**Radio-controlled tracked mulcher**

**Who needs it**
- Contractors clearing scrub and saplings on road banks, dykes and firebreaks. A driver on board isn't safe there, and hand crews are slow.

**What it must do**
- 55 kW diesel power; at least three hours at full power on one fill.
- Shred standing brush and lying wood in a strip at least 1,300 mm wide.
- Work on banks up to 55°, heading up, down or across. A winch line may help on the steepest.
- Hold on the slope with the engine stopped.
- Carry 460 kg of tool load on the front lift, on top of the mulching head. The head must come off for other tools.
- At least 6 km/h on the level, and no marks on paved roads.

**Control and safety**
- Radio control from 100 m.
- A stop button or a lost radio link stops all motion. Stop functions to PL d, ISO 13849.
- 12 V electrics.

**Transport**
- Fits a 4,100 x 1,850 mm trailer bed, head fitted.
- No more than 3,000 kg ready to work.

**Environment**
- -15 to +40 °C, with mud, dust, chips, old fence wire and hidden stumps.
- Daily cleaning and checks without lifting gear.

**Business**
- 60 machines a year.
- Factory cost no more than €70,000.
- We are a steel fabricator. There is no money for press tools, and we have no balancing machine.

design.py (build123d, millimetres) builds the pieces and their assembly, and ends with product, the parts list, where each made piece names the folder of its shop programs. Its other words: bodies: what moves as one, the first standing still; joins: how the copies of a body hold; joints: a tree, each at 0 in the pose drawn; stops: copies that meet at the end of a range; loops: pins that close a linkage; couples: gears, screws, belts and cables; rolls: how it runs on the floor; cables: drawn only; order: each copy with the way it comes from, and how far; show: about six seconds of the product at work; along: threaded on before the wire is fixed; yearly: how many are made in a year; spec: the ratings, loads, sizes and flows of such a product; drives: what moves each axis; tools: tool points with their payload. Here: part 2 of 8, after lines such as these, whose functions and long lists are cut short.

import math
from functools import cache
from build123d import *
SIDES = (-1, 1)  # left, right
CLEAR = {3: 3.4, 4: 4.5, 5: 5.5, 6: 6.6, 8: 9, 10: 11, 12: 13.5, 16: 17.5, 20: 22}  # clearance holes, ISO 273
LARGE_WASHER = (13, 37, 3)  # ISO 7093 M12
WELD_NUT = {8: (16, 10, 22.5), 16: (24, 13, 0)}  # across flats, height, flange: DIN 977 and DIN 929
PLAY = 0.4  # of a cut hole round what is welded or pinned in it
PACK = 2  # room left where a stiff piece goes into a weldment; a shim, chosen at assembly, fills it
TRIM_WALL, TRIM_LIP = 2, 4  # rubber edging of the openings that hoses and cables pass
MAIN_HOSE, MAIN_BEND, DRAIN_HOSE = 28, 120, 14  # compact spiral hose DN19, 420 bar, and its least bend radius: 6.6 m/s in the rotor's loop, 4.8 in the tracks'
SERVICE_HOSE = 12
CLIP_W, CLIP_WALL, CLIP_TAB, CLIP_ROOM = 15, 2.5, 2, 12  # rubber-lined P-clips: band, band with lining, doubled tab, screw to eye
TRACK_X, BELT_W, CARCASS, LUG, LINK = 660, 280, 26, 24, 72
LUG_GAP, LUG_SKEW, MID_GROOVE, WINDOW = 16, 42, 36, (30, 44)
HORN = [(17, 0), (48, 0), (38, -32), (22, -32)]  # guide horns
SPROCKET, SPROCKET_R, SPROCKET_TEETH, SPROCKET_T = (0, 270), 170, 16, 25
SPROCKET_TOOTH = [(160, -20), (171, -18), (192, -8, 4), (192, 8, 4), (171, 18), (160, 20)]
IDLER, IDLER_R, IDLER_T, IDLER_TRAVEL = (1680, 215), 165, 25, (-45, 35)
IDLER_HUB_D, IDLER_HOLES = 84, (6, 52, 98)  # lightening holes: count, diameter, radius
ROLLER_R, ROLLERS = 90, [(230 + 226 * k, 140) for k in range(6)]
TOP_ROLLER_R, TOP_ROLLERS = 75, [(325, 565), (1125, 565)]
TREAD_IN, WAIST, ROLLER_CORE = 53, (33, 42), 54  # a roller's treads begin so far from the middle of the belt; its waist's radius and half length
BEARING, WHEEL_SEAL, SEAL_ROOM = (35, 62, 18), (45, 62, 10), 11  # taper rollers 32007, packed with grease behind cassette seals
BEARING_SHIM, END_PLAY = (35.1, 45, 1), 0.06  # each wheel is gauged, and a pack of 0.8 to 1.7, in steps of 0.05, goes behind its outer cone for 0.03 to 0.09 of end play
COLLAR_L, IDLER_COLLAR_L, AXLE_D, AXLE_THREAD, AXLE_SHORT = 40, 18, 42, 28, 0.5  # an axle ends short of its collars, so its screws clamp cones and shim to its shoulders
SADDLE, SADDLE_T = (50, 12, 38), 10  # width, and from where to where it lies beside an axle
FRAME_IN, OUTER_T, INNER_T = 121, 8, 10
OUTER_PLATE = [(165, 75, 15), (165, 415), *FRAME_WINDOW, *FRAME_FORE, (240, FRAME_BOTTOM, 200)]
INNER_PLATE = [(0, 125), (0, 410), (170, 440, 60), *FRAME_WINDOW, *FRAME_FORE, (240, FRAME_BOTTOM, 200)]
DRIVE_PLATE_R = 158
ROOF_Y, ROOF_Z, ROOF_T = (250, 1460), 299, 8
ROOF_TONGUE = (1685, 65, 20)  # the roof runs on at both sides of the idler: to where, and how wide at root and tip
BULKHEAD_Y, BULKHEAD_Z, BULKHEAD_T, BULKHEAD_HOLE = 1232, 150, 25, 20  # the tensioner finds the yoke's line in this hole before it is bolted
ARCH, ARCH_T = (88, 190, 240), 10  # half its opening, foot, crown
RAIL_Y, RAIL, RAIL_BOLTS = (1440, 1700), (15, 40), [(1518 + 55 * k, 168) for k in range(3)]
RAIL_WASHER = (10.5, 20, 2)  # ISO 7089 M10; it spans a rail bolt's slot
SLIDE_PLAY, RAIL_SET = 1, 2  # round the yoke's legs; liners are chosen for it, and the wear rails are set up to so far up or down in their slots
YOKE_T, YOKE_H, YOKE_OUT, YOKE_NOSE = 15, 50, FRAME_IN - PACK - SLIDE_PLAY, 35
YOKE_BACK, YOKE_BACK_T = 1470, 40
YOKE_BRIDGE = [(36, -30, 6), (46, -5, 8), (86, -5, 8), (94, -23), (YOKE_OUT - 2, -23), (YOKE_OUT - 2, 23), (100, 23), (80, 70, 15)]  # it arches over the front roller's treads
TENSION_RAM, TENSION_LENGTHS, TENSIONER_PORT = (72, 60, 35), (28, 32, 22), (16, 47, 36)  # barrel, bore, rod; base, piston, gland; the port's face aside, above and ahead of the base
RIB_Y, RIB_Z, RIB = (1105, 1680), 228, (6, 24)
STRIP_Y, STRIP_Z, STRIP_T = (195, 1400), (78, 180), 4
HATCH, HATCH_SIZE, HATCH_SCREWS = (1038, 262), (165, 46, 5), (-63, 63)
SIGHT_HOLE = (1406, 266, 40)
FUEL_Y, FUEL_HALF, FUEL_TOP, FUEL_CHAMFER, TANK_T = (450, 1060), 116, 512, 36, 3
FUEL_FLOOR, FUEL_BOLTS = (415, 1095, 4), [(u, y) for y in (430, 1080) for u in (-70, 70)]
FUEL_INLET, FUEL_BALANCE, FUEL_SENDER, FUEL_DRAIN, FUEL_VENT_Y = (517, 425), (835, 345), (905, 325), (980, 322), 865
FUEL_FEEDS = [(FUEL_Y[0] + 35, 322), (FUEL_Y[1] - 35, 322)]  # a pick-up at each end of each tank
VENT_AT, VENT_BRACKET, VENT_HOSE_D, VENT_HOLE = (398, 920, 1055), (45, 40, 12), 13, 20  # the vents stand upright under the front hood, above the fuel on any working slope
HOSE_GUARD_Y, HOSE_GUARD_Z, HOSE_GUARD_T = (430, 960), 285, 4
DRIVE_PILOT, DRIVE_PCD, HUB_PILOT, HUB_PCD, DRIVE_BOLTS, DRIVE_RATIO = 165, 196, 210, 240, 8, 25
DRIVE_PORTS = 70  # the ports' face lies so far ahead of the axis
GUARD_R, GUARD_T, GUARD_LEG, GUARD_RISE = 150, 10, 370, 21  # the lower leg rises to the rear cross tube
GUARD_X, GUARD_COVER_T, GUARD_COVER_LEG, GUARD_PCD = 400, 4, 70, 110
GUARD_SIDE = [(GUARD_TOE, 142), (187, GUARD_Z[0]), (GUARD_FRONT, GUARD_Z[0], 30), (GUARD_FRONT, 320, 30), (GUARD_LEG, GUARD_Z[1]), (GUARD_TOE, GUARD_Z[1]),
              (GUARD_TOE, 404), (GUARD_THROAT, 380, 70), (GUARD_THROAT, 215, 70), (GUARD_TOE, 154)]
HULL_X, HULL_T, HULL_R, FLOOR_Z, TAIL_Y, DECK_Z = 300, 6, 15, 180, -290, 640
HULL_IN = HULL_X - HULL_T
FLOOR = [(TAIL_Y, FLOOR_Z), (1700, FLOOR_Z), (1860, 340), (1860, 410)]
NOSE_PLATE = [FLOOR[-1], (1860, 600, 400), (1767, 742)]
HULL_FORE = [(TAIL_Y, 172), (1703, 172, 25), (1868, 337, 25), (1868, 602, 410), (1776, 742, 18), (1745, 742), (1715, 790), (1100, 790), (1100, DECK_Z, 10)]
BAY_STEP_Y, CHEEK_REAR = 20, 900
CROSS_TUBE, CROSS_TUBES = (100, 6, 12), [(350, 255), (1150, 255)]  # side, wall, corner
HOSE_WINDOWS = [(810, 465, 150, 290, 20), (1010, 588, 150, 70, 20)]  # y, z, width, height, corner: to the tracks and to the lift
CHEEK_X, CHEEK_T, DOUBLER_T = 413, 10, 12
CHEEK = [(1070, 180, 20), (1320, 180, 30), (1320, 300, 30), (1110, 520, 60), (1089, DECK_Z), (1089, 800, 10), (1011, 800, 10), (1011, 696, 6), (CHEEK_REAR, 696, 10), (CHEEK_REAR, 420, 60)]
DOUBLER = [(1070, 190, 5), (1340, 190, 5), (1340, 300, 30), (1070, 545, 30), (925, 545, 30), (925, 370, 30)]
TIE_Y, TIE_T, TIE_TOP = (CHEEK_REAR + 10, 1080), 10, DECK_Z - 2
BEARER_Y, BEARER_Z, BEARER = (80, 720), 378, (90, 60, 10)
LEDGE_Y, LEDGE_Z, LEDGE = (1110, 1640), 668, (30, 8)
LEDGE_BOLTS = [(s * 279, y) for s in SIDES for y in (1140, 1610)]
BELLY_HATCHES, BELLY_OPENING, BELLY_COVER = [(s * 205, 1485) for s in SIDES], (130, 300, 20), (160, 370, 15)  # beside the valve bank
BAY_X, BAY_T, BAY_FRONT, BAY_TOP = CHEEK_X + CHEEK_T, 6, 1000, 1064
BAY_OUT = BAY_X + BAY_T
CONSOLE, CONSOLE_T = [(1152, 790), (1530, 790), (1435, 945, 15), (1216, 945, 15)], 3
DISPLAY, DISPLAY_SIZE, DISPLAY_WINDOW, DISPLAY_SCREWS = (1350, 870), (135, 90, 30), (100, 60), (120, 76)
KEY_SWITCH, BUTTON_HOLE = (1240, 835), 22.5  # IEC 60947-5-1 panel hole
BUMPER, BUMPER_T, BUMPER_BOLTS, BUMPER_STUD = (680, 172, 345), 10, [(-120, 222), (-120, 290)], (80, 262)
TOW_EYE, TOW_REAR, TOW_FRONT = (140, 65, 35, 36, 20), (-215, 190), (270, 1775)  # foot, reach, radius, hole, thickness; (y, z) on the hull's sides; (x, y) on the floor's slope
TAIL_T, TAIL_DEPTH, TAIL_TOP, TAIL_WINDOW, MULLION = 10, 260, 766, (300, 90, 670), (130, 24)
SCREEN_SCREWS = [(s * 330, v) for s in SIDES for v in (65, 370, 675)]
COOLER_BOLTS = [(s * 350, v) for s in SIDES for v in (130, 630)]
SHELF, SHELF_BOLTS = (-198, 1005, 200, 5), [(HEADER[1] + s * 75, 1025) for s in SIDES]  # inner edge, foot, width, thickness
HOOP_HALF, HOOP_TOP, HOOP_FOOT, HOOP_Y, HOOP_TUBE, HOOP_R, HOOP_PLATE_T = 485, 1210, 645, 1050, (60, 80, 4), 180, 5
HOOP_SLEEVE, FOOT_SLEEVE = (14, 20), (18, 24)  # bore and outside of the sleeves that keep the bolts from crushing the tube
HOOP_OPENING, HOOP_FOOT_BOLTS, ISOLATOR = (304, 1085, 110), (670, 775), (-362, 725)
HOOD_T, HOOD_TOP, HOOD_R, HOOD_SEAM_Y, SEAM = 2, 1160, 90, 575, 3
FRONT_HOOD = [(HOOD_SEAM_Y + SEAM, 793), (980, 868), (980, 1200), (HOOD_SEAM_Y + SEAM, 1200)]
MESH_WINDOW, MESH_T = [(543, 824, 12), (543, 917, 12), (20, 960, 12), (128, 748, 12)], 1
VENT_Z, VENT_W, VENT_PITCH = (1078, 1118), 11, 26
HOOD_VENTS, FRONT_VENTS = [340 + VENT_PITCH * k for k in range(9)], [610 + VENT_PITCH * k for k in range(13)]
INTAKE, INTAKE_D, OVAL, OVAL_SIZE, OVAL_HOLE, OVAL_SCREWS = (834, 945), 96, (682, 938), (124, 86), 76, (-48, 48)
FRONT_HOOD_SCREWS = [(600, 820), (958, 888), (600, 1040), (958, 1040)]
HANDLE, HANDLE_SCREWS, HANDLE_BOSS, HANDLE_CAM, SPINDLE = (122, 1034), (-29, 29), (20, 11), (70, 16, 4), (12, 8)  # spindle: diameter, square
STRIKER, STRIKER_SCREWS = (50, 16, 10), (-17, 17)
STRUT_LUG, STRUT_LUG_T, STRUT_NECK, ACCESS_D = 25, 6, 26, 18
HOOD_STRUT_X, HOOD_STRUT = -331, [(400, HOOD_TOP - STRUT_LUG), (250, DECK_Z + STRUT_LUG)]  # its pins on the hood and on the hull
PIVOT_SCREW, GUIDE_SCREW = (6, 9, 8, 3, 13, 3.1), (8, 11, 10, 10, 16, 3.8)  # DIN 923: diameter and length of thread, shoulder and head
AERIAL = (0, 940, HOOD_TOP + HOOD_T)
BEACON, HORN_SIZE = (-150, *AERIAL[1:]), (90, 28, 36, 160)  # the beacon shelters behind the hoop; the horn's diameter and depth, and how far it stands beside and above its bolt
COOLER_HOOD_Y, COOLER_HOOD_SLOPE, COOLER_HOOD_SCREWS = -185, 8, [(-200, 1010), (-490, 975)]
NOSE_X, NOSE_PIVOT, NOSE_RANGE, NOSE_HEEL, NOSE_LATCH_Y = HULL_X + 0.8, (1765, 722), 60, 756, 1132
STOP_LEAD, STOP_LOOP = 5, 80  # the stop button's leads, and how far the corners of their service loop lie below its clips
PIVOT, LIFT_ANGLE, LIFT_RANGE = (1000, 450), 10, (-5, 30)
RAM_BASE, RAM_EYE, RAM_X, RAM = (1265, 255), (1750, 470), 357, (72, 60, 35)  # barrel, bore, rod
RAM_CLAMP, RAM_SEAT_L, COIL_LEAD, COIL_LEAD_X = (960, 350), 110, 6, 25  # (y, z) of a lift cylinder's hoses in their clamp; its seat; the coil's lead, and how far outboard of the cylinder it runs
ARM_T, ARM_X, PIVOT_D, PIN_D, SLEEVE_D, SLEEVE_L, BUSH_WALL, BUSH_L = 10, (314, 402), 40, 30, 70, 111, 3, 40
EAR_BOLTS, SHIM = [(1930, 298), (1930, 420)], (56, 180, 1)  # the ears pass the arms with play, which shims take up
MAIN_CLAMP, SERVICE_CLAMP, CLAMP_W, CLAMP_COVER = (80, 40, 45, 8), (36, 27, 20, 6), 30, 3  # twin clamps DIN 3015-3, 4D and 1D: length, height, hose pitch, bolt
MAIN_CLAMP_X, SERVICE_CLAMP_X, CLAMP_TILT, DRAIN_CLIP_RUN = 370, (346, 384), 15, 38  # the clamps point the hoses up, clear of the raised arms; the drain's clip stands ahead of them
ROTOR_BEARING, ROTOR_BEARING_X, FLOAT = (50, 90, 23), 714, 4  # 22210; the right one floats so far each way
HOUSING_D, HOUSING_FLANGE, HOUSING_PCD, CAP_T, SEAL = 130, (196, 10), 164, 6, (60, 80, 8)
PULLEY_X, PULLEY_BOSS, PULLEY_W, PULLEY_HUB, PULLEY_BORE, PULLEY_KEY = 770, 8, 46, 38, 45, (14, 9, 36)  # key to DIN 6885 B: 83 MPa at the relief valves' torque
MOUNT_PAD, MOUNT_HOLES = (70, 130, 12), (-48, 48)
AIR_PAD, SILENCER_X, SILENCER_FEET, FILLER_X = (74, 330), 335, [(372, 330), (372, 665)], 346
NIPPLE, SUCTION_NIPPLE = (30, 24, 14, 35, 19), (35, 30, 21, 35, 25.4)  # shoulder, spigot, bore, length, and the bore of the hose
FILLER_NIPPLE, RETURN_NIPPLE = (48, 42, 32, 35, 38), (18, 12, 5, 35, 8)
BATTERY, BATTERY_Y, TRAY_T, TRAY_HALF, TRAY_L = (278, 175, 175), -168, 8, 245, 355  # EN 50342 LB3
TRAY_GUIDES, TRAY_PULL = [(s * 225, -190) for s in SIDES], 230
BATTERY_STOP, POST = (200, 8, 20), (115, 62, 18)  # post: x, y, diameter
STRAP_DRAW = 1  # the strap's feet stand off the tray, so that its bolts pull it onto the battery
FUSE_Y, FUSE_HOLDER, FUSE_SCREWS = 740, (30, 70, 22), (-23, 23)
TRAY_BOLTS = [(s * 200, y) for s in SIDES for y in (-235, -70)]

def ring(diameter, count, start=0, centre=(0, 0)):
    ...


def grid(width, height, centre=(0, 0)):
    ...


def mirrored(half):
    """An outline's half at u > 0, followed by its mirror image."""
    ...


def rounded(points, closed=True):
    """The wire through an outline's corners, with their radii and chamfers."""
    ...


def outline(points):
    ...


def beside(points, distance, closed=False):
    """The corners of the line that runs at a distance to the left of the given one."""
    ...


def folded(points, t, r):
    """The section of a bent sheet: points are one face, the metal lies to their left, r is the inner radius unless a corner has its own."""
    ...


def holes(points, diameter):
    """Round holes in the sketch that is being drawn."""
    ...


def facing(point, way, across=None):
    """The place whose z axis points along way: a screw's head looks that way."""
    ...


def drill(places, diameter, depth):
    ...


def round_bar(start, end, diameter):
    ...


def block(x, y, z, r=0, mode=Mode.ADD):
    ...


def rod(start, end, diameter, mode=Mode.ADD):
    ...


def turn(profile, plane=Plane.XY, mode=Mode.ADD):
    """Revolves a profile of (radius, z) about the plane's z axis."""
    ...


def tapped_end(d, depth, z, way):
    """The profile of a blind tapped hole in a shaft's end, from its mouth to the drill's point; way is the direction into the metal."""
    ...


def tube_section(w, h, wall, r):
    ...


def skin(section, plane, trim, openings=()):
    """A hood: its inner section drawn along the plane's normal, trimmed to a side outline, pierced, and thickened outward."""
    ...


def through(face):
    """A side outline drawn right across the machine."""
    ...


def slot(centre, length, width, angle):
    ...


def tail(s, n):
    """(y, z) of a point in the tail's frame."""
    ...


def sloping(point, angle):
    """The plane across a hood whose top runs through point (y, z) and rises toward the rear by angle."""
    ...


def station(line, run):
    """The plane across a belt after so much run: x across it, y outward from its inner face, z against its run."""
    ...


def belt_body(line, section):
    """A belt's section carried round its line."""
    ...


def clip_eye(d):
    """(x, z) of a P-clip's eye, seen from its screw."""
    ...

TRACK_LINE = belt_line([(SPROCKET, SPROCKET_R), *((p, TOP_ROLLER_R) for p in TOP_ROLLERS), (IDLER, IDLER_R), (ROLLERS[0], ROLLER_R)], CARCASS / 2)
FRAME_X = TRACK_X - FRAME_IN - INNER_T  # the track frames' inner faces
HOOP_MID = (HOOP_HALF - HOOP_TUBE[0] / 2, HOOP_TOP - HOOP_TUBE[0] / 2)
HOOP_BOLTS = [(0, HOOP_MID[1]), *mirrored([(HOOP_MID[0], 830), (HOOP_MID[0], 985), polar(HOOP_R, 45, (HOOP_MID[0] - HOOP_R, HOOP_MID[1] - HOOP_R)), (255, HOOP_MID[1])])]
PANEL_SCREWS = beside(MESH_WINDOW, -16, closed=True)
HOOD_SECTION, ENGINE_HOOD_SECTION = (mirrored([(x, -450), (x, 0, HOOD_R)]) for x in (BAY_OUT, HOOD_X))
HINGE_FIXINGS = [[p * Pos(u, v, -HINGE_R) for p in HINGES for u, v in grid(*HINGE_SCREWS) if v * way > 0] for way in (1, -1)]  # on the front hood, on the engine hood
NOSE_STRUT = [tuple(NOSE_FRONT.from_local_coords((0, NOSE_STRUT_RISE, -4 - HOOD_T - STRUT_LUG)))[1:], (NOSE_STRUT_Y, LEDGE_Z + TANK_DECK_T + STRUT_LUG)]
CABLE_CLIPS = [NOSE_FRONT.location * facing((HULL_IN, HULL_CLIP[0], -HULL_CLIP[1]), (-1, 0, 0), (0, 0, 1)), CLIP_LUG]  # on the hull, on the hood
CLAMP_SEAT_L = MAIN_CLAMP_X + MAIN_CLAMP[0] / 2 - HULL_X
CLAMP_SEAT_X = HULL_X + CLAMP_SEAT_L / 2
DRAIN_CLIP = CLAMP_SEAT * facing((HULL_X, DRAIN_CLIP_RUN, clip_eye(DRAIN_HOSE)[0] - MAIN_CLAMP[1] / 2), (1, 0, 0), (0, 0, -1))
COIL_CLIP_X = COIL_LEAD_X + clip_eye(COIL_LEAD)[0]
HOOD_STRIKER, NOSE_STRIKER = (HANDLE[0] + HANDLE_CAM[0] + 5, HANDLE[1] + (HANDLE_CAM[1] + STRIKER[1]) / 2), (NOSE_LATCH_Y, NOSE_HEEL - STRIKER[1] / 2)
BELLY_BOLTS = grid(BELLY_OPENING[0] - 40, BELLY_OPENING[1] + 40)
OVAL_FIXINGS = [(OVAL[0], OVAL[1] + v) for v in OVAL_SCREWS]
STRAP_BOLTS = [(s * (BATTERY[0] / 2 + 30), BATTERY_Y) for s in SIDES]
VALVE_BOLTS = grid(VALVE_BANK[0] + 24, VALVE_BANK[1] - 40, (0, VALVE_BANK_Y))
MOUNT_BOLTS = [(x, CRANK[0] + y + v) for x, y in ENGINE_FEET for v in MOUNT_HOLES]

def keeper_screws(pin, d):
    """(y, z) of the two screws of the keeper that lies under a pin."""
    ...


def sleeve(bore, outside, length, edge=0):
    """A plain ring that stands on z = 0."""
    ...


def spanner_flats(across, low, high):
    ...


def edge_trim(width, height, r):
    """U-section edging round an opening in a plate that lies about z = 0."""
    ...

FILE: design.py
def twin_clamp(size, hose):
    """Two halves and a cover plate on z = 0; one bolt draws them shut round two hoses that run along y."""
    length, height, pitch, bolt = size
    with BuildPart() as part:
        with BuildSketch(Plane.XZ):
            Rectangle(length, height, align=(Align.CENTER, Align.MIN))
            holes([(s * pitch / 2, height / 2) for s in SIDES], hose)
        extrude(amount=CLAMP_W / 2, both=True)
        chamfer(part.edges().filter_by(GeomType.CIRCLE), 0.5)
        with BuildSketch(Plane.XY.offset(height)):
            RectangleRounded(length - 2, CLAMP_W - 2, 3)
        extrude(amount=CLAMP_COVER)
        Hole(CLEAR[bolt] / 2)
    return part.part


def make_main_clamp():
    return twin_clamp(MAIN_CLAMP, MAIN_HOSE)


def make_service_clamp():
    return twin_clamp(SERVICE_CLAMP, SERVICE_HOSE)


def p_clip(d):
    """Its tab lies on z = 0, and what it holds runs along y."""
    reach, r = clip_eye(d)
    with BuildPart() as part:
        with BuildSketch(Plane.XZ):
            with Locations((reach, 0)):
                Rectangle(reach + CLIP_W / 2, CLIP_TAB, align=(Align.MAX, Align.MIN))
                Circle(r, align=(Align.CENTER, Align.MIN))
            holes([(reach, r)], d)
        extrude(amount=CLIP_W / 2, both=True)
        Hole(CLEAR[6] / 2)
    return part.part


def make_drain_clip():
    return p_clip(DRAIN_HOSE)


def make_cable_clip():
    return p_clip(2 * STOP_LEAD)


def make_coil_clip():
    return p_clip(COIL_LEAD)


def make_track_window_trim():
    return edge_trim(*HOSE_WINDOWS[0][2:])


def make_lift_window_trim():
    return edge_trim(*HOSE_WINDOWS[1][2:])


def make_fender_trim():
    return edge_trim(*FENDER_SLOT[1:])


def make_deck_trim():
    return edge_trim(*DECK_SLOT[2:])


def grommet(hole, t, bore=0):
    """Sits in a plate that lies under z = 0; without a bore it is a plug."""
    r = hole / 2
    with BuildPart() as part:
        turn([(bore / 2, TRIM_WALL), (r + TRIM_LIP, TRIM_WALL, -1), (r + TRIM_LIP, 0), (r, 0), (r, -t), (r + 1, -t), (r - 1, -t - TRIM_WALL), (bore / 2, -t - TRIM_WALL)])
    return part.part


def make_shaft_seal():
    return sleeve(*SEAL)


def make_wheel_seal():
    """Its lip is drawn free, 2 smaller than the collar it runs on."""
    r, outside, width = WHEEL_SEAL[0] / 2, WHEEL_SEAL[1] / 2, WHEEL_SEAL[2]
    with BuildPart() as part:
        turn([(r + 1, 0), (outside, 0), (outside, width), (r + 1, width), (r - 1, 4), (r - 1, 2)])
    return part.part


def make_locating_ring():
    return sleeve(SEAL[1] + 2, ROTOR_BEARING[1] - 0.1, FLOAT)


def shoulder_screw(d, thread, shoulder, length, head, height):
    """Its shoulder stands on z = 0."""
    with BuildPart() as part:
        turn([(0, -thread), (d / 2, -thread, -0.6), (d / 2, 0), (shoulder / 2, 0), (shoulder / 2, length), (head / 2, length), (head / 2, length + height, -0.8), (0, length + height)])
        block((-head, head), (-0.8, 0.8), (length + height / 2, length + height), mode=Mode.SUBTRACT)
    return part.part


def make_pivot_screw():
    return shoulder_screw(*PIVOT_SCREW)


def make_guide_screw():
    return shoulder_screw(*GUIDE_SCREW)


def shim(span, d):
    """Lies on two bolts that stand along x."""
    with BuildPart() as part:
        with BuildSketch():
            SlotCenterToCenter(span, SHIM[0])
            holes([(s * span / 2, 0) for s in SIDES], CLEAR[d])
        extrude(amount=PACK)
    return part.part


def make_ring_nut():
    return sleeve(22, 30, 6, 0.5)


def make_stud_washer():
    return sleeve(*LARGE_WASHER)


def make_clevis_clip():
    with BuildPart() as part:
        with BuildSketch():
            Circle(11.5)
            Circle(6, mode=Mode.SUBTRACT)
            Polygon((0, -5), (0, 5), (12, 5.5), (12, -5.5), align=None, mode=Mode.SUBTRACT)
        extrude(amount=1.3)
    return part.part


def make_pulley_key():
    with BuildPart() as part:
        with BuildSketch():
            Rectangle(PULLEY_KEY[2], PULLEY_KEY[0])
        extrude(amount=PULLEY_KEY[1])
    return part.part


# Tracks and running gear


def make_track():
    """Rubber on steel cords, with a core bar at each pitch and two staggered rows of angled lugs."""
    half, top = BELT_W / 2, CARCASS + LUG
    section = outline(mirrored([*HORN[:1], *HORN[:0:-1], (half, 0, -5), (half, CARCASS), (half - 14, top), (MID_GROOVE / 2 + 4, top), (MID_GROOVE / 2, CARCASS)]))
    length = sum(part[0] for part in TRACK_LINE)
    links = round(length / LINK)
    gap = [(-LUG_GAP / 2, CARCASS + 2), (LUG_GAP / 2, CARCASS + 2), (LUG_GAP, top + 10), (-LUG_GAP, top + 10)]
    across = Plane(origin=(0, 0, 0), x_dir=(0, 0, 1), z_dir=(-1, 0, 0))
    grooves = [Solid.extrude(Pos(s * 12, 0, -LUG_SKEW / 2) * (across * outline(gap)), (s * (half - 8), 0, LUG_SKEW)) for s in SIDES]
    window = Solid.make_box(WINDOW[0], CARCASS + 20, WINDOW[1], Plane((-WINDOW[0] / 2, -12, -WINDOW[1] / 2)))
    notch = Solid.extrude(Pos(-55, 0, 0) * (across * outline([(-15, -5), (15, -5), (24, -40), (-24, -40)])), (110, 0, 0))
    with BuildPart() as part:
        add(list(belt_body(TRACK_LINE, section)))
        for cutter, phase in ((grooves[0], 0), (grooves[1], 0.5), (window, 0), (notch, 0)):
            add([station(TRACK_LINE, (k + phase + 0.3) * length / links).location * cutter for k in range(links)], mode=Mode.SUBTRACT)
    return part.part


def make_sprocket():
    with BuildPart() as part:
        with BuildSketch():
            Circle(SPROCKET_R)
            with PolarLocations(0, SPROCKET_TEETH):
                add(outline(SPROCKET_TOOTH))
            Circle(HUB_PILOT / 2 + PLAY / 2, mode=Mode.SUBTRACT)
            holes(ring(HUB_PCD, DRIVE_BOLTS), CLEAR[12])
        extrude(amount=SPROCKET_T / 2, both=True)
    return part.part


DRIVE_END = GUARD_X + GUARD_COVER_T - TRACK_X
DRIVE_THREADS = [(12, (*p, -FRAME_IN), (0, 0, 1), 20) for p in ring(DRIVE_PCD, DRIVE_BOLTS, 22.5)] + [(10, (*p, DRIVE_END), (0, 0, 1), 20) for p in ring(GUARD_PCD, 3, 60)]
HUB_THREADS = [(12, (*p, -SPROCKET_T / 2), (0, 0, -1), 20) for p in ring(HUB_PCD, DRIVE_BOLTS)]


def tap(threads):
    """The tapped holes of a bought unit: (size, mouth, way in, depth)."""
    add([round_bar(mouth, Vector(mouth) + Vector(way) * depth, d) for d, mouth, way, depth in threads], mode=Mode.SUBTRACT)


def make_drive_case():
    """Two-speed axial piston motor with its spring-applied brake, flange and spindle; z points outward and the ports look along x."""
    with BuildPart() as part:
        turn([(0, DRIVE_END), (76, DRIVE_END, -5), (76, -150), (DRIVE_PILOT / 2, -145), (DRIVE_PILOT / 2, -FRAME_IN), (115, -FRAME_IN), (115, -101), (92, -95), (92, -45), (60, -45),
              (60, 40), (16, 40), (16, -100), (50, -100), (50, -225), (0, -225)])
        block((52, DRIVE_PORTS), (-42, 42), (DRIVE_END + 4, -146), 2)
        tap(DRIVE_THREADS)
    return part.part


def make_drive_hub():
    """The planetary reducer's turning ring gear, with its cover and oil plugs."""
    r = HUB_PILOT / 2
    with BuildPart() as part:
        turn([(60.1, -44), (100, -44), (100, -32.5), (133, -32.5), (133, -SPROCKET_T / 2), (r, -SPROCKET_T / 2), (r, 14), (r - 3, 17), (r - 3, 136, -4), (84, 136), (80, 130), (0, 130),
              (0, 106), (21, 106), (21, 41), (60.1, 41)])
        for x, y in ring(110, 2, 90):
            rod((x, y, 130), (x, y, 135), 22)
        tap(HUB_THREADS)
    return part.part


def make_drive_rotor():
    """Cylinder block, brake disc, shaft and sun wheel."""
    with BuildPart() as part:
        turn([(0, -224.9), (44, -224.9), (44, -150), (15.9, -150), (15.9, -125), (49, -125), (49, -112), (15.9, -112), (15.9, 45), (20.5, 45), (20.5, 105.9), (0, 105.9)])
    return part.part


def guard_line(upper, lower, r):
    """Round the rear of a travel motor, with legs that end so far ahead of it."""
    heel = (-GUARD_R, -GUARD_R * math.tan(math.radians(45 + GUARD_RISE / 2)))
    return [(upper, GUARD_R), (-GUARD_R, GUARD_R, r), (*heel, r), (lower, heel[1] + (lower + GUARD_R) * math.tan(math.radians(GUARD_RISE)))]


def make_motor_guard():
    """Shields the travel motor, and makes a channel of the plate that takes the belt's pull."""
    inner = GUARD_R - GUARD_T
    with BuildPart() as part:
        with BuildSketch(Plane.YZ):
            add(folded(guard_line(GUARD_LEG, CROSS_TUBES[0][0] - CROSS_TUBE[0] / 2, inner), GUARD_T, inner))
        extrude(amount=(FRAME_X - GUARD_X - GUARD_COVER_T) / 2, both=True)
    return part.part


def make_guard_side():
    """Closes the motor guard's channel into a box, and ties both of its legs to the rear cross tube."""
    with BuildPart() as part:
        with BuildSketch(Plane.YZ):
            add(outline(GUARD_SIDE))
            tube_holes(CROSS_TUBES[:1])
        extrude(amount=GUARD_T / 2, both=True)
    return part.part


def make_motor_cover():
    with BuildPart() as part:
        with BuildSketch(Plane.YZ):
            add(outline(guard_line(GUARD_COVER_LEG, GUARD_COVER_LEG, GUARD_R)))
            holes(ring(GUARD_PCD, 3, 60), CLEAR[10])
        extrude(amount=GUARD_COVER_T / 2, both=True)
    return part.part


def wheel_bore(end):
    """The bore of a roller or hub from its end to its middle: the seat of seal and bearing, and its shoulder."""
    r, shoulder = BEARING[1] / 2 - 0.005, end - WHEEL_SEAT
    return [(r, end, -1), (r, shoulder), (ROLLER_CORE / 2, shoulder)]


WHEEL_SEAT, AXLE_END, IDLER_END = SEAL_ROOM + BEARING[2], FRAME_IN - PACK / 2, YOKE_OUT - YOKE_T
ROLLER_END, HUB_END = AXLE_END - COLLAR_L, IDLER_END - IDLER_COLLAR_L
ROLLER_CONE, IDLER_CONE = (end - WHEEL_SEAT + END_PLAY / 2 for end in (ROLLER_END, HUB_END))


def roller(radius):
    """Two treads that straddle the guide horns; the waist between them stays as cast, 10 clear of the horns on a top roller."""
    half = [(*WAIST, 8), (radius, TREAD_IN), (radius, ROLLER_END, -3), *wheel_bore(ROLLER_END)]
    with BuildPart() as part:
        turn(half + [(p[0], -p[1], *p[2:]) for p in reversed(half)])
    return part.part


def make_track_roller():
    return roller(ROLLER_R)


def make_top_roller():
    return roller(TOP_ROLLER_R)


def axle(end, cone):
    """Its outer shoulder, at +z, stands back by the bearing shim."""
    r, tip = BEARING[0] / 2 + 0.005, end - AXLE_SHORT
    outer, inner = ([(AXLE_D / 2, shoulder), (r, shoulder), (r, tip, -1), *tapped_end(12, AXLE_THREAD, tip, -1)] for shoulder in (cone - BEARING_SHIM[2], cone))
    with BuildPart() as part:
        turn(outer + [(p[0], -p[1], *p[2:]) for p in reversed(inner)])
    return part.part


def make_bearing_shim():
    return sleeve(*BEARING_SHIM)


def make_roller_axle():
    return axle(AXLE_END, ROLLER_CONE)


def make_idler_axle():
    return axle(IDLER_END, IDLER_CONE)


def collar(length):
    """Clamps the inner ring, carries the seal and shields it from mud; z = 0 is the wheel's end."""
    bore, r, cone = BEARING[0] / 2 + 0.05, WHEEL_SEAL[0] / 2, END_PLAY / 2 - SEAL_ROOM
    with BuildPart() as part:
        turn([(bore, cone, -0.5), (r, cone, -1), (r, 1.5), (34, 1.5), (34, 6, -1), (r, 6), (r, length, -1), (bore, length, -0.5)])
    return part.part


def make_collar():
    return collar(COLLAR_L)


def make_idler_collar():
    return collar(IDLER_COLLAR_L)


def make_axle_saddle():
    """Takes a wheel's load from its collar, so that the axle's screw only holds it in; it is welded on against a dummy axle."""
    width, near, far = SADDLE
    with BuildPart() as part:
        with BuildSketch():
            add(outline([(near, -width / 2), (far, -width / 2, 4), (far, width / 2, 4), (near, width / 2)]))
            Circle(WHEEL_SEAL[0] / 2, mode=Mode.SUBTRACT)
        extrude(amount=SADDLE_T)
    return part.part


def make_axle_shim():
    return sleeve(CLEAR[12], WHEEL_SEAL[0] - 1, PACK)


def make_idler_hub():
    half = [(IDLER_HUB_D / 2, HUB_END, -2), *wheel_bore(HUB_END)]
    with BuildPart() as part:
        turn(half + [(p[0], -p[1], *p[2:]) for p in reversed(half)])
    return part.part


def make_idler_wheel():
    with BuildPart() as part:
        with BuildSketch():
            Circle(IDLER_R)
            Circle(IDLER_HUB_D / 2 + PLAY / 2, mode=Mode.SUBTRACT)
            holes(ring(2 * IDLER_HOLES[2], IDLER_HOLES[0]), IDLER_HOLES[1])
        extrude(amount=IDLER_T / 2, both=True)
    return part.part


def make_yoke_back():
    """Carries the tensioner's thrust across to the two legs, with 210 MPa at full recoil."""
    with BuildPart() as part:
        with BuildSketch(Plane.XZ):
            add(outline(mirrored(YOKE_BRIDGE)))
            holes([(0, 0)], 16)
        extrude(amount=-YOKE_BACK_T)
    return part.part


def make_yoke_leg():
    """Slides between the rails; its outer face is z = 0."""
    with BuildPart() as part:
        block((-YOKE_H / 2, YOKE_H / 2), (YOKE_BACK + YOKE_BACK_T - IDLER[0], YOKE_NOSE), (-YOKE_T, 0))
        CounterSinkHole(CLEAR[12] / 2, 13.6, YOKE_T, 90)
    return part.part


TENSIONER_L = YOKE_BACK - BULKHEAD_Y - BULKHEAD_T
TENSIONER_THREADS, TENSIONER_STUD, TENSIONER_WASHER = [(16, (0, 0, 0), (0, 0, 1), 20)], 22, (17, 30, 3)

TENSION_HOSE = (BULKHEAD_Y + BULKHEAD_T + TENSIONER_PORT[2], IDLER[1] + TENSIONER_PORT[1])


def make_tensioner_barrel():
    """Its port boss stands on top (-y), above the rollers; it is drilled across, and the outer end is plugged."""
    (outside, bore, rod_d), (base, piston, gland), (aside, above, ahead) = TENSION_RAM, TENSION_LENGTHS, TENSIONER_PORT
    end = base + piston + IDLER_TRAVEL[1] - IDLER_TRAVEL[0]
    with BuildPart() as part:
        turn([(0, 0), (outside / 2, 0, -2), (outside / 2, end + gland, -2), (rod_d / 2 + 0.05, end + gland), (rod_d / 2 + 0.05, end), (bore / 2, end), (bore / 2, base), (0, base)])
        block((-aside, aside), (-above - 13, -bore / 2 - 1), (ahead - 13, ahead + 13))
        tap(TENSIONER_THREADS)
    return part.part


def make_tensioner_rod():
    low, r, shank = TENSION_LENGTHS[0] - IDLER_TRAVEL[0], TENSION_RAM[1] / 2 - 0.05, TENSION_RAM[2] / 2
    high, tip = low + TENSION_LENGTHS[1], TENSIONER_L + TENSIONER_STUD
    with BuildPart() as part:
        turn([(0, low), (r, low), (r, high), (shank, high), (shank, TENSIONER_L), (8, TENSIONER_L), (8, tip, -1), (0, tip)])
    return part.part


def make_tensioner_washer():
    return sleeve(*TENSIONER_WASHER)


def frame_holes():
    holes(ROLLERS + TOP_ROLLERS, CLEAR[12])
    with Locations(*RAIL_BOLTS):
        SlotCenterToCenter(2 * RAIL_SET, CLEAR[10], rotation=90, mode=Mode.SUBTRACT)


def make_frame_outer_plate():
    with BuildPart() as part:
        with BuildSketch(Plane.YZ):
            add(outline(OUTER_PLATE))
            holes([SPROCKET], 2 * SPROCKET_R + 60)
            frame_holes()
            holes([SIGHT_HOLE[:2]], SIGHT_HOLE[2])
            add(slot(HATCH, 90, 26, 0), mode=Mode.SUBTRACT)
            holes([(HATCH[0] + u, HATCH[1]) for u in HATCH_SCREWS], 8)
        extrude(amount=OUTER_T / 2, both=True)
    return part.part


def make_frame_inner_plate():
    with BuildPart() as part:
        with BuildSketch(Plane.YZ):
            add(outline(INNER_PLATE))
            with Locations(SPROCKET):
                Circle(DRIVE_PLATE_R)
            holes([SPROCKET], DRIVE_PILOT + PLAY)
            holes(ring(DRIVE_PCD, DRIVE_BOLTS, 22.5, SPROCKET), CLEAR[12])
            holes([TENSION_HOSE], 30)
            frame_holes()
        extrude(amount=INNER_T / 2, both=True)
    return part.part


def make_frame_roof():
    """Its two tongues brace the frame's plates against the idler's side load."""
    end, root, tip = ROOF_TONGUE
    with BuildPart() as part:
        with BuildSketch():
            add(outline(mirrored([(FRAME_IN, ROOF_Y[0]), (FRAME_IN, end), (FRAME_IN - tip, end, 10), (FRAME_IN - root, ROOF_Y[1], 30)])))
            holes(FUEL_BOLTS, 8)
        extrude(amount=-ROOF_T)
    return part.part


def make_frame_bulkhead():
    with BuildPart() as part:
        with BuildSketch(Plane.XZ):
            add(outline(mirrored([(FRAME_IN, BULKHEAD_Z), (FRAME_IN, ROOF_Z - ROOF_T, -12)])))
            holes([(0, IDLER[1])], BULKHEAD_HOLE)
        extrude(amount=-BULKHEAD_T)
    return part.part


def make_frame_arch():
    """Carries a cross tube's upright wall on over the rollers, to the roof and the outer plate."""
    half, foot, crown = ARCH
    with BuildPart() as part:
        with BuildSketch(Plane.XZ):
            add(outline(mirrored([(FRAME_IN, foot), (FRAME_IN, ROOF_Z - ROOF_T, -10)]) + mirrored([(-half, foot), (-half, crown, 15)])))
        extrude(amount=ARCH_T / 2, both=True)
    return part.part


def make_hose_guard():
    """Floors the gap between hull and track frame, under the fuel and travel hoses; mulch falls through its slots."""
    with BuildPart() as part:
        with BuildSketch():
            Rectangle(FRAME_X - HULL_X, HOSE_GUARD_Y[1] - HOSE_GUARD_Y[0])
            with GridLocations(60, 170, 3, 3):
                SlotOverall(120, 16, rotation=90, mode=Mode.SUBTRACT)
        extrude(amount=HOSE_GUARD_T)
    return part.part


def bar(x, y, z):
    """A length of flat bar."""
    with BuildPart() as part:
        Box(x, y, z)
    return part.part


def make_upper_rail():
    return bar(RAIL[0], RAIL_Y[1] - RAIL_Y[0], RAIL[1])


RAIL_MID = (sum(RAIL_Y) / 2, (YOKE_H + RAIL[1]) / 2 + SLIDE_PLAY)


def make_wear_rail():
    with BuildPart() as part:
        add(make_upper_rail())
        drill([facing((0, y - RAIL_MID[0], z - IDLER[1] + RAIL_MID[1]), (1, 0, 0)) for y, z in RAIL_BOLTS], 10, RAIL[0])
    return part.part


def make_rail_washer():
    return sleeve(*RAIL_WASHER)


def make_slide_liner():
    """Clamped behind a wear rail, it guides the yoke sideways on bare metal; it is chosen from 0.5 to 4 thick, to suit frame and yoke as welded."""
    low, high = IDLER[1] - RAIL_MID[1] - RAIL[1] / 2, IDLER[1] + YOKE_H / 2 - RAIL_SET
    with BuildPart() as part:
        with BuildSketch(Plane.YZ):
            with Locations((RAIL_MID[0], (low + high) / 2)):
                RectangleRounded(RAIL_Y[1] - RAIL_Y[0], high - low, 5)
            holes(RAIL_BOLTS, CLEAR[10])
        extrude(amount=PACK / 2, both=True)
    return part.part


def make_frame_rib():
    return bar(RIB[0], RIB_Y[1] - RIB_Y[0], RIB[1])


def make_roller_strip():
    """Doubles the outer plate along the rollers' screws."""
    with BuildPart() as part:
        with BuildSketch(Plane.YZ):
            with Locations((sum(STRIP_Y) / 2, sum(STRIP_Z) / 2)):
                RectangleRounded(STRIP_Y[1] - STRIP_Y[0], STRIP_Z[1] - STRIP_Z[0], 15)
            holes(ROLLERS, CLEAR[12])
        extrude(amount=STRIP_T / 2, both=True)
    return part.part


def make_frame_hatch():
    with BuildPart() as part:
        with BuildSketch(Plane.YZ):
            SlotOverall(*HATCH_SIZE[:2])
            holes([(u, 0) for u in HATCH_SCREWS], CLEAR[8])
        extrude(amount=HATCH_SIZE[2] / 2, both=True)
    return part.part


FUEL_BOTTOM = ROOF_Z + FUEL_FLOOR[2]
FUEL_SECTION = mirrored([(FUEL_HALF, FUEL_BOTTOM), (FUEL_HALF, FUEL_TOP - FUEL_CHAMFER), (FUEL_HALF - FUEL_CHAMFER, FUEL_TOP)])


def vent_place(s):
    """On the chamfer of a fuel tank's -x (s = -1) or +x side."""
    return facing((s * (FUEL_HALF - FUEL_CHAMFER / 2), FUEL_VENT_Y, FUEL_TOP - FUEL_CHAMFER / 2), (s, 0, 1), (0, 1, 0))


def fuel_shell(inlet, fittings):
    """As it stands on the right: the ports look toward the hull."""
    with BuildPart() as part:
        with BuildSketch(Plane.XZ.offset(-FUEL_Y[1])):
            add(folded(FUEL_SECTION, TANK_T, 5))
        extrude(amount=FUEL_Y[1] - FUEL_Y[0])
        for p, d in ((FUEL_INLET, inlet[1] + PLAY), (FUEL_BALANCE, SUCTION_NIPPLE[1] + PLAY), *((p, CLEAR[16]) for p in fittings)):
            drill([facing((-FUEL_HALF, *p), (1, 0, 0))], d, TANK_T + 1)
        drill([vent_place(-1)], RETURN_NIPPLE[1] + PLAY, TANK_T + 1)
    return part.part


def make_fuel_shell_right():
    return fuel_shell(RETURN_NIPPLE, [*FUEL_FEEDS, FUEL_DRAIN])


def handed(right):
    """The left-hand piece to a right-hand one."""
    with BuildPart() as part:
        add(right)
        mirror(about=Plane.YZ, mode=Mode.REPLACE)
    return part.part


def make_fuel_shell_left():
    return handed(fuel_shell(FILLER_NIPPLE, [*FUEL_FEEDS, FUEL_DRAIN, FUEL_SENDER]))


def tank_end(section):
    inside = beside(section, TANK_T)
    with BuildPart() as part:
        with BuildSketch(Plane.XZ):
            add(outline([inside[0], *((*p, 5.5) for p in inside[1:-1]), inside[-1]]))
        extrude(amount=TANK_T / 2, both=True)
    return part.part


def make_fuel_end():
    return tank_end(FUEL_SECTION)


def make_fuel_floor():
    with BuildPart() as part:
        with BuildSketch():
            add(outline(mirrored([(FUEL_HALF - 2, FUEL_FLOOR[0], 10), (FUEL_HALF - 2, FUEL_FLOOR[1], 10)])))
            holes(FUEL_BOLTS, CLEAR[8])
        extrude(amount=FUEL_FLOOR[2])
    return part.part


def hose_nipple(shoulder, spigot, bore, length, hose):
    """The hose is clamped behind the bead."""
    r, bead = hose / 2, hose / 2 + 0.75
    with BuildPart() as part:
        turn([(bore / 2, -TANK_T), (spigot / 2, -TANK_T, -0.5), (spigot / 2, 0), (shoulder / 2, 0), (shoulder / 2, 8), (r, 8), (r, length - 7), (bead, length - 6), (bead, length, -1.5), (bore / 2, length)])
    return part.part


def make_hose_nipple():
    return hose_nipple(*NIPPLE)


def make_suction_nipple():
    return hose_nipple(*SUCTION_NIPPLE)


def make_filler_nipple():
    return hose_nipple(*FILLER_NIPPLE)


def make_return_nipple():
    return hose_nipple(*RETURN_NIPPLE)


TANK_THREAD, PICKUP_L, VENT_L = [(16, (0, 0, 0), (0, 0, -1), WELD_NUT[16][1])], 30, 35


def make_fuel_pickup():
    """Draws from one end of the tank's floor, and shuts when a slope leaves it dry; the one at the other end is then under fuel."""
    neck, end = -WELD_NUT[16][1], -WELD_NUT[16][1] - FUEL_HALF
    with BuildPart() as part:
        add(spanner_flats(22, 0, 10))
        turn([(0, end), (6, end, -1), (6, neck), (8, neck), (8, 10), (4.5, 10), (4.5, PICKUP_L, -1), (0, PICKUP_L)])
    return part.part


def make_tank_vent():
    """Breathes both ways up to 70 degrees of tilt. Across a slope, the float of the lower one shuts it against fuel, and the upper tank breathes for both."""
    neck, r = -WELD_NUT[16][1], RETURN_NIPPLE[4] / 2
    with BuildPart() as part:
        add(spanner_flats(22, 0, 7))
        turn([(0, -VENT_L), (r, -VENT_L, -1), (r, neck), (8, neck), (8, 7), (14, 7), (14, 40, 3), (0, 40)])
    return part.part


def make_vent_bracket():
    """Its +x edge is welded to the bay wall."""
    (length, width, t), wall = VENT_BRACKET, BAY_X - VENT_AT[0]
    with BuildPart() as part:
        with BuildSketch():
            add(outline([(wall, -width / 2), (wall, width / 2), (wall - length, width / 2, 10), (wall - length, -width / 2, 10)]))
            holes([(0, 0)], 16)
        extrude(amount=-t)
    return part.part


def make_vent_grommet():
    return grommet(VENT_HOLE, HULL_T, VENT_HOSE_D)


def tank_plug(r):
    """A fitting that screws into a tank's weld nut; r is the radius of its body."""
    neck = -WELD_NUT[16][1]
    with BuildPart() as part:
        add(spanner_flats(22, 0, 10))
        turn([(0, neck), (8, neck, -1), (8, 10), (r, 10), (r, PICKUP_L, -1), (0, PICKUP_L)])
    return part.part


def make_drain_valve():
    return tank_plug(6)


def make_fuel_sender():
    return tank_plug(10)


# Hull


def tube_holes(centres):
    with Locations(*centres):
        RectangleRounded(CROSS_TUBE[0] + PLAY, CROSS_TUBE[0] + PLAY, CROSS_TUBE[2], mode=Mode.SUBTRACT)


def lift_holes():
    holes([PIVOT], PIVOT_D + PLAY)
    holes([RAM_BASE], PIN_D + PLAY)


def make_hull_side():
    with BuildPart() as part:
        with BuildSketch(Plane.YZ):
            add(outline([*HULL_FORE, (BAY_STEP_Y, DECK_Z, HULL_R + HULL_T), tail(0, -TAIL_DEPTH), tail(0, 0)]))
            tube_holes(CROSS_TUBES)
            lift_holes()
            for y, z, *size in HOSE_WINDOWS:
                with Locations((y, z)):
                    RectangleRounded(*size, mode=Mode.SUBTRACT)
            holes([NOSE_PIVOT, *((NOSE_STRIKER[0] + u, NOSE_STRIKER[1]) for u in STRIKER_SCREWS)], 6)
            holes([tuple(p.position)[1:] for p in (CABLE_CLIPS[0], DRAIN_CLIP)], 6)  # for the stop leads' clip on the left and the drain's on the right
            holes(NOSE_STRUT[1:], ACCESS_D)
        extrude(amount=HULL_T / 2, both=True)
    return part.part


def make_hull_floor():
    with BuildPart() as part:
        with BuildSketch(Plane.YZ):
            add(folded(FLOOR, HULL_T, HULL_R))
        extrude(amount=HULL_IN, both=True)
        drill([Pos(*p, FLOOR_Z) for p in TRAY_BOLTS], CLEAR[8], HULL_T)
        drill([Pos(*p, FLOOR_Z) for p in VALVE_BOLTS], 6, HULL_T)
        drill([Pos(*p, FLOOR_Z) for p in TRAY_GUIDES], 8, HULL_T)
        drill([Pos(0, 560, FLOOR_Z)], 60, HULL_T)  # under the sump's drain plug
        drill([Pos(x + u, y + v, FLOOR_Z) for x, y in BELLY_HATCHES for u, v in BELLY_BOLTS], CLEAR[8], HULL_T)
        with BuildSketch(Plane.XY.offset(FLOOR_Z)):
            with Locations(*BELLY_HATCHES):
                RectangleRounded(*BELLY_OPENING)
        extrude(amount=HULL_T, mode=Mode.SUBTRACT)
    return part.part


def make_belly_cover():
    """Behind it lie the valve bank's coils and hoses, the suction hoses' clamps and the oil tank's drain."""
    with BuildPart() as part:
        with BuildSketch():
            RectangleRounded(*BELLY_COVER)
            holes(BELLY_BOLTS, CLEAR[8])
        extrude(amount=-HULL_T)
    return part.part


def make_nose_plate():
    with BuildPart() as part:
        with BuildSketch(Plane.YZ):
            add(folded(NOSE_PLATE, HULL_T, HULL_R))
        extrude(amount=HULL_IN, both=True)
    return part.part


def make_cross_tube():
    with BuildPart() as part:
        extrude(Plane.YZ * tube_section(CROSS_TUBE[0], *CROSS_TUBE), amount=FRAME_X, both=True)
        drill([Pos(0, 0, -CROSS_TUBE[0] / 2)], 6, CROSS_TUBE[1])  # vent
    return part.part


def make_lift_cheek():
    """Carries the outer ends of the lift's pins and a leg of the hoop."""
    with BuildPart() as part:
        with BuildSketch(Plane.YZ):
            add(outline(CHEEK))
            tube_holes(CROSS_TUBES[1:])
            lift_holes()
            holes([(HOOP_Y, z) for z in HOOP_FOOT_BOLTS], CLEAR[16])
        extrude(amount=CHEEK_T / 2, both=True)
    return part.part


def make_hull_doubler():
    with BuildPart() as part:
        with BuildSketch(Plane.YZ):
            add(outline(DOUBLER))
            tube_holes(CROSS_TUBES[1:])
            lift_holes()
            holes(keeper_screws(PIVOT, PIVOT_D) + keeper_screws(RAM_BASE, PIN_D), 8)
        extrude(amount=DOUBLER_T / 2, both=True)
    return part.part


def make_cheek_tie():
    return bar(CHEEK_X - HULL_X, TIE_Y[1] - TIE_Y[0], TIE_T)


def make_clamp_seat():
    """Welded from above to a cheek tie's front edge and the hull's side; the main clamp hangs under the right one, and the service clamps under the left."""
    with BuildPart() as part:
        with BuildSketch():
            Rectangle(CLAMP_SEAT_L, CLAMP_W)
            holes([(MAIN_CLAMP_X - CLAMP_SEAT_X, 0)], MAIN_CLAMP[3])
            holes([(x - CLAMP_SEAT_X, 0) for x in SERVICE_CLAMP_X], SERVICE_CLAMP[3])
        extrude(amount=TIE_T)
    return part.part


def make_ram_hose_seat():
    """Welded to the hull's side under the lift's pivot, it carries the clamp of a cylinder's hoses and the clip of its lead; x = 0 is in line with the cylinder."""
    with BuildPart() as part:
        with BuildSketch():
            with Locations((HULL_X - RAM_X, 0)):
                Rectangle(RAM_SEAT_L, CLAMP_W, align=(Align.MIN, Align.CENTER))
            holes([(0, 0), (COIL_CLIP_X, 0)], SERVICE_CLAMP[3])
        extrude(amount=-TIE_T)
    return part.part


def make_tow_eye():
    """For winching and lashing, 40 kN each; it stands on z = 0, welded where hull side and floor meet."""
    foot, reach, r, hole, t = TOW_EYE
    with BuildPart() as part:
        with BuildSketch(Plane.YZ):
            add(outline(mirrored([(foot / 2, 0), (0.65 * r, reach + r, r)])))
            holes([(0, reach)], hole)
        extrude(amount=t / 2, both=True)
    return part.part


FENDER_X = (HULL_X + BAY_X) / 2
FENDER_SLOT = (585, 84, 90, 30)  # y, width, length, corner: on the left, the filler hose passes here


def make_fender():
    with BuildPart() as part:
        with BuildSketch(Plane.YZ):
            add(folded([(CHEEK_REAR, DECK_Z), (BAY_STEP_Y, DECK_Z), tail(0, -TAIL_DEPTH)], HULL_T, HULL_R))
        extrude(amount=(BAY_X - HULL_X) / 2, both=True)
        drill([Pos(x - FENDER_X, y, DECK_Z) for x, y in SILENCER_FEET], CLEAR[8], HULL_T)
        drill([Pos(u, FUSE_Y, DECK_Z) for u in FUSE_SCREWS], 5, HULL_T)
        drill([Pos(0, FUEL_VENT_Y, DECK_Z)], VENT_HOLE, HULL_T)
        with BuildSketch(Plane.XY.offset(DECK_Z)):
            with Locations((0, FENDER_SLOT[0])):
                RectangleRounded(*FENDER_SLOT[1:])
        extrude(amount=-HULL_T, mode=Mode.SUBTRACT)
    return part.part


def make_tail_floor():
    with BuildPart() as part:
        Box(2 * BAY_X, HULL_T, TAIL_DEPTH - 2, align=(Align.CENTER, Align.MIN, Align.MAX))
    return part.part


def tail_windows():
    """The cooler's three air openings, in the sketch that is being drawn."""
    half, low, high = TAIL_WINDOW
    edges = [-half, *(s * MULLION[0] + v * MULLION[1] / 2 for s in SIDES for v in SIDES), half]
    for a, b in zip(edges[::2], edges[1::2]):
        add(outline([(a, low, 15), (b, low, 15), (b, high, 15), (a, high, 15)]), mode=Mode.SUBTRACT)


def make_tail_wall():
    with BuildPart() as part:
        with BuildSketch():
            add(outline(mirrored([(BAY_X, HULL_T), (BAY_X, TAIL_TOP, 100)])))
            tail_windows()
            holes(COOLER_BOLTS, 8)
            holes(SCREEN_SCREWS, 20)  # room for the screen's nuts
        extrude(amount=-TAIL_T)
    return part.part


def make_bay_wall():
    """The shut engine hood rests by its handle's boss in the notch."""
    low, y, seat = DECK_Z - 14, HANDLE[0], HANDLE[1] - HANDLE_BOSS[0] / 2
    notch = [(y + 42, BAY_TOP, 4), (y + 42, seat, 4), (y - 42, seat, 4), (y - 60, BAY_TOP, 4)]
    with BuildPart() as part:
        with BuildSketch(Plane.YZ):
            add(outline([(BAY_FRONT, low, 8), (BAY_FRONT, BAY_TOP, 8), *notch, (COOLER_HOOD_Y + 15, BAY_TOP), tail(675, 0), tail(-8, 0), (*tail(-8, -TAIL_DEPTH - 12), 10), (BAY_STEP_Y + 10, low, 10)]))
            add(outline(MESH_WINDOW), mode=Mode.SUBTRACT)
            holes([INTAKE], INTAKE_D + 10)
            holes([OVAL], OVAL_HOLE)
            holes(FRONT_HOOD_SCREWS + COOLER_HOOD_SCREWS + OVAL_FIXINGS, 6)
            holes([(HOOD_STRIKER[0] + u, HOOD_STRIKER[1]) for u in STRIKER_SCREWS] + SHELF_BOLTS, 6)
            holes(PANEL_SCREWS, CLEAR[6])
            holes(HOOD_STRUT[1:], ACCESS_D)
        extrude(amount=BAY_T / 2, both=True)
    return part.part


def make_engine_bearer():
    w, h, t = BEARER
    middle = sum(BEARER_Y) / 2
    with BuildPart() as part:
        with BuildSketch(Plane.XZ):
            Polygon((0, 0), (w, 0), (w, t), (t, t), (t, h), (0, h), align=None)
        extrude(amount=(BEARER_Y[1] - BEARER_Y[0]) / 2, both=True)
        drill([Pos(HULL_IN + x, middle - y, 0) for x, y in MOUNT_BOLTS if x < 0], 10, t)
    return part.part


def make_mount_pad():
    with BuildPart() as part:
        with BuildSketch():
            RectangleRounded(*MOUNT_PAD[:2], 6)
            holes([(0, v) for v in MOUNT_HOLES], 10)
        extrude(amount=-MOUNT_PAD[2])
    return part.part


def make_tank_ledge():
    with BuildPart() as part:
        Box(LEDGE[0], LEDGE_Y[1] - LEDGE_Y[0], LEDGE[1])
        drill([Pos(0, y - sum(LEDGE_Y) / 2, 0) for x, y in LEDGE_BOLTS if x > 0], 8, LEDGE[1])
    return part.part


def make_console_right():
    with BuildPart() as part:
        with BuildSketch(Plane.YZ):
            add(outline(CONSOLE))
        extrude(amount=CONSOLE_T / 2, both=True)
    return part.part


def make_console_left():
    with BuildPart() as part:
        with BuildSketch(Plane.YZ):
            add(outline(CONSOLE))
            with Locations(DISPLAY):
                RectangleRounded(*DISPLAY_WINDOW, 4, mode=Mode.SUBTRACT)
            holes(grid(*DISPLAY_SCREWS, DISPLAY), CLEAR[4])
            holes([KEY_SWITCH], BUTTON_HOLE)
        extrude(amount=CONSOLE_T / 2, both=True)
    return part.part


def make_bumper():
    """The lower rear plate, which is also the front of the battery's drawer; with the cage open, it is pulled out by its two ends."""
    with BuildPart() as part:
        with BuildSketch(Plane.XZ):
            add(outline(mirrored([(BUMPER[0] / 2, BUMPER[1], 15), (BUMPER[0] / 2, BUMPER[2], 15)])))
            holes(BUMPER_BOLTS, CLEAR[10])
            holes([BUMPER_STUD], CLEAR[12])
        extrude(amount=BUMPER_T)
    return part.part


TRAY_Z = FLOOR_Z + HULL_T


def make_battery_tray():
    """Two shoulder screws in its slots hold it down, and stop it when it is out."""
    with BuildPart() as part:
        with BuildSketch(Plane.YZ):
            add(folded([(TAIL_Y, 372), (TAIL_Y, TRAY_Z), (TAIL_Y + TRAY_L, TRAY_Z)], TRAY_T, 10))
        extrude(amount=TRAY_HALF, both=True)
        drill([Pos(*p, TRAY_Z) for p in TRAY_BOLTS], 8, TRAY_T)
        drill([Pos(*p, TRAY_Z) for p in STRAP_BOLTS], 6, TRAY_T)
        drill([facing((x, TAIL_Y, z), (0, 1, 0)) for x, z in BUMPER_BOLTS], CLEAR[10], TRAY_T)
        drill([facing((BUMPER_STUD[0], TAIL_Y, BUMPER_STUD[1]), (0, 1, 0))], CLEAR[12], TRAY_T)
        with BuildSketch(Plane.XY.offset(TRAY_Z)):
            with Locations(*((x, y + TRAY_PULL / 2) for x, y in TRAY_GUIDES)):
                SlotCenterToCenter(TRAY_PULL, GUIDE_SCREW[2] + PLAY, rotation=90)
        extrude(amount=TRAY_T, mode=Mode.SUBTRACT)
    return part.part


def make_battery_stop():
    return bar(*BATTERY_STOP)


def make_battery_strap():
    half = BATTERY[0] / 2
    with BuildPart() as part:
        with BuildSketch(Plane.XZ):
            add(folded(mirrored([(-half - 46, STRAP_DRAW), (-half, STRAP_DRAW), (-half, BATTERY[2])]), 3, 4))
        extrude(amount=20, both=True)
        drill([Pos(x, 0, STRAP_DRAW) for x, y in STRAP_BOLTS], CLEAR[6], 3)
    return part.part


# Roll hoop


def make_hoop_tube():
    path = Plane.XZ * rounded(mirrored([(HOOP_MID[0], HOOP_FOOT), (*HOOP_MID, HOOP_R)]), closed=False)
    with BuildPart() as part:
        sweep(Pos(HOOP_MID[0], 0, HOOP_FOOT) * tube_section(*HOOP_TUBE, 8), path)
        drill([facing((x, 0, z), (0, 1, 0)) for x, z in HOOP_BOLTS], HOOP_SLEEVE[1] + PLAY, HOOP_TUBE[1])
        drill([facing((s * HOOP_MID[0], 0, z), (1, 0, 0)) for s in SIDES for z in HOOP_FOOT_BOLTS], FOOT_SLEEVE[1] + PLAY, HOOP_TUBE[0])
    return part.part


def make_hoop_sleeve():
    return sleeve(*HOOP_SLEEVE, HOOP_TUBE[1])


def make_foot_sleeve():
    return sleeve(*FOOT_SLEEVE, HOOP_TUBE[0])


def make_hoop_shim():
    return shim(HOOP_FOOT_BOLTS[1] - HOOP_FOOT_BOLTS[0], 16)


def make_hoop_plate():
    half, top, r = HOOP_OPENING
    outside = mirrored([(HOOP_HALF - 4, HOOP_FOOT + 56, 8), (HOOP_HALF - 4, HOOP_TOP - 4, HOOP_R + 26)])
    with BuildPart() as part:
        with BuildSketch(Plane.XZ):
            add(outline(outside + mirrored([(-half, HOOP_FOOT + 56, 8), (-half, top, r)])))
            holes(HOOP_BOLTS, CLEAR[12])
            holes([ISOLATOR], BUTTON_HOLE)
        extrude(amount=HOOP_PLATE_T / 2, both=True)
    return part.part


# Hoods and panels


def vents(places):
    return [through(slot((y, sum(VENT_Z) / 2), VENT_Z[1] - VENT_Z[0], VENT_W, 90)) for y in places]


def hood_holes(screws, half, diameter=CLEAR[6]):
    drill([facing((s * half, *p), (s, 0, 0)) for s in SIDES for p in screws], diameter, 2 * HOOD_T)

def make_front_hood():
    with BuildPart() as part:
        add(skin(HOOD_SECTION, sloping((500, HOOD_TOP), 0), outline(FRONT_HOOD), vents(FRONT_VENTS)))
        hood_holes(FRONT_HOOD_SCREWS, BAY_OUT)
        drill(HINGE_FIXINGS[0], CLEAR[6], 2 * HOOD_T)
        drill([Pos(*AERIAL), Pos(*BEACON)], BUTTON_HOLE, 2 * HOOD_T)
        with BuildSketch(Plane.YZ):
            add(slot(OVAL, *OVAL_SIZE, 90))
            with Locations(INTAKE, *ring(INTAKE_D * 0.42, 6, 0, INTAKE), *ring(INTAKE_D * 0.84, 12, 15, INTAKE)):
                Circle(7.5)
        extrude(amount=BAY_OUT + 10, both=True, mode=Mode.SUBTRACT)
    return part.part
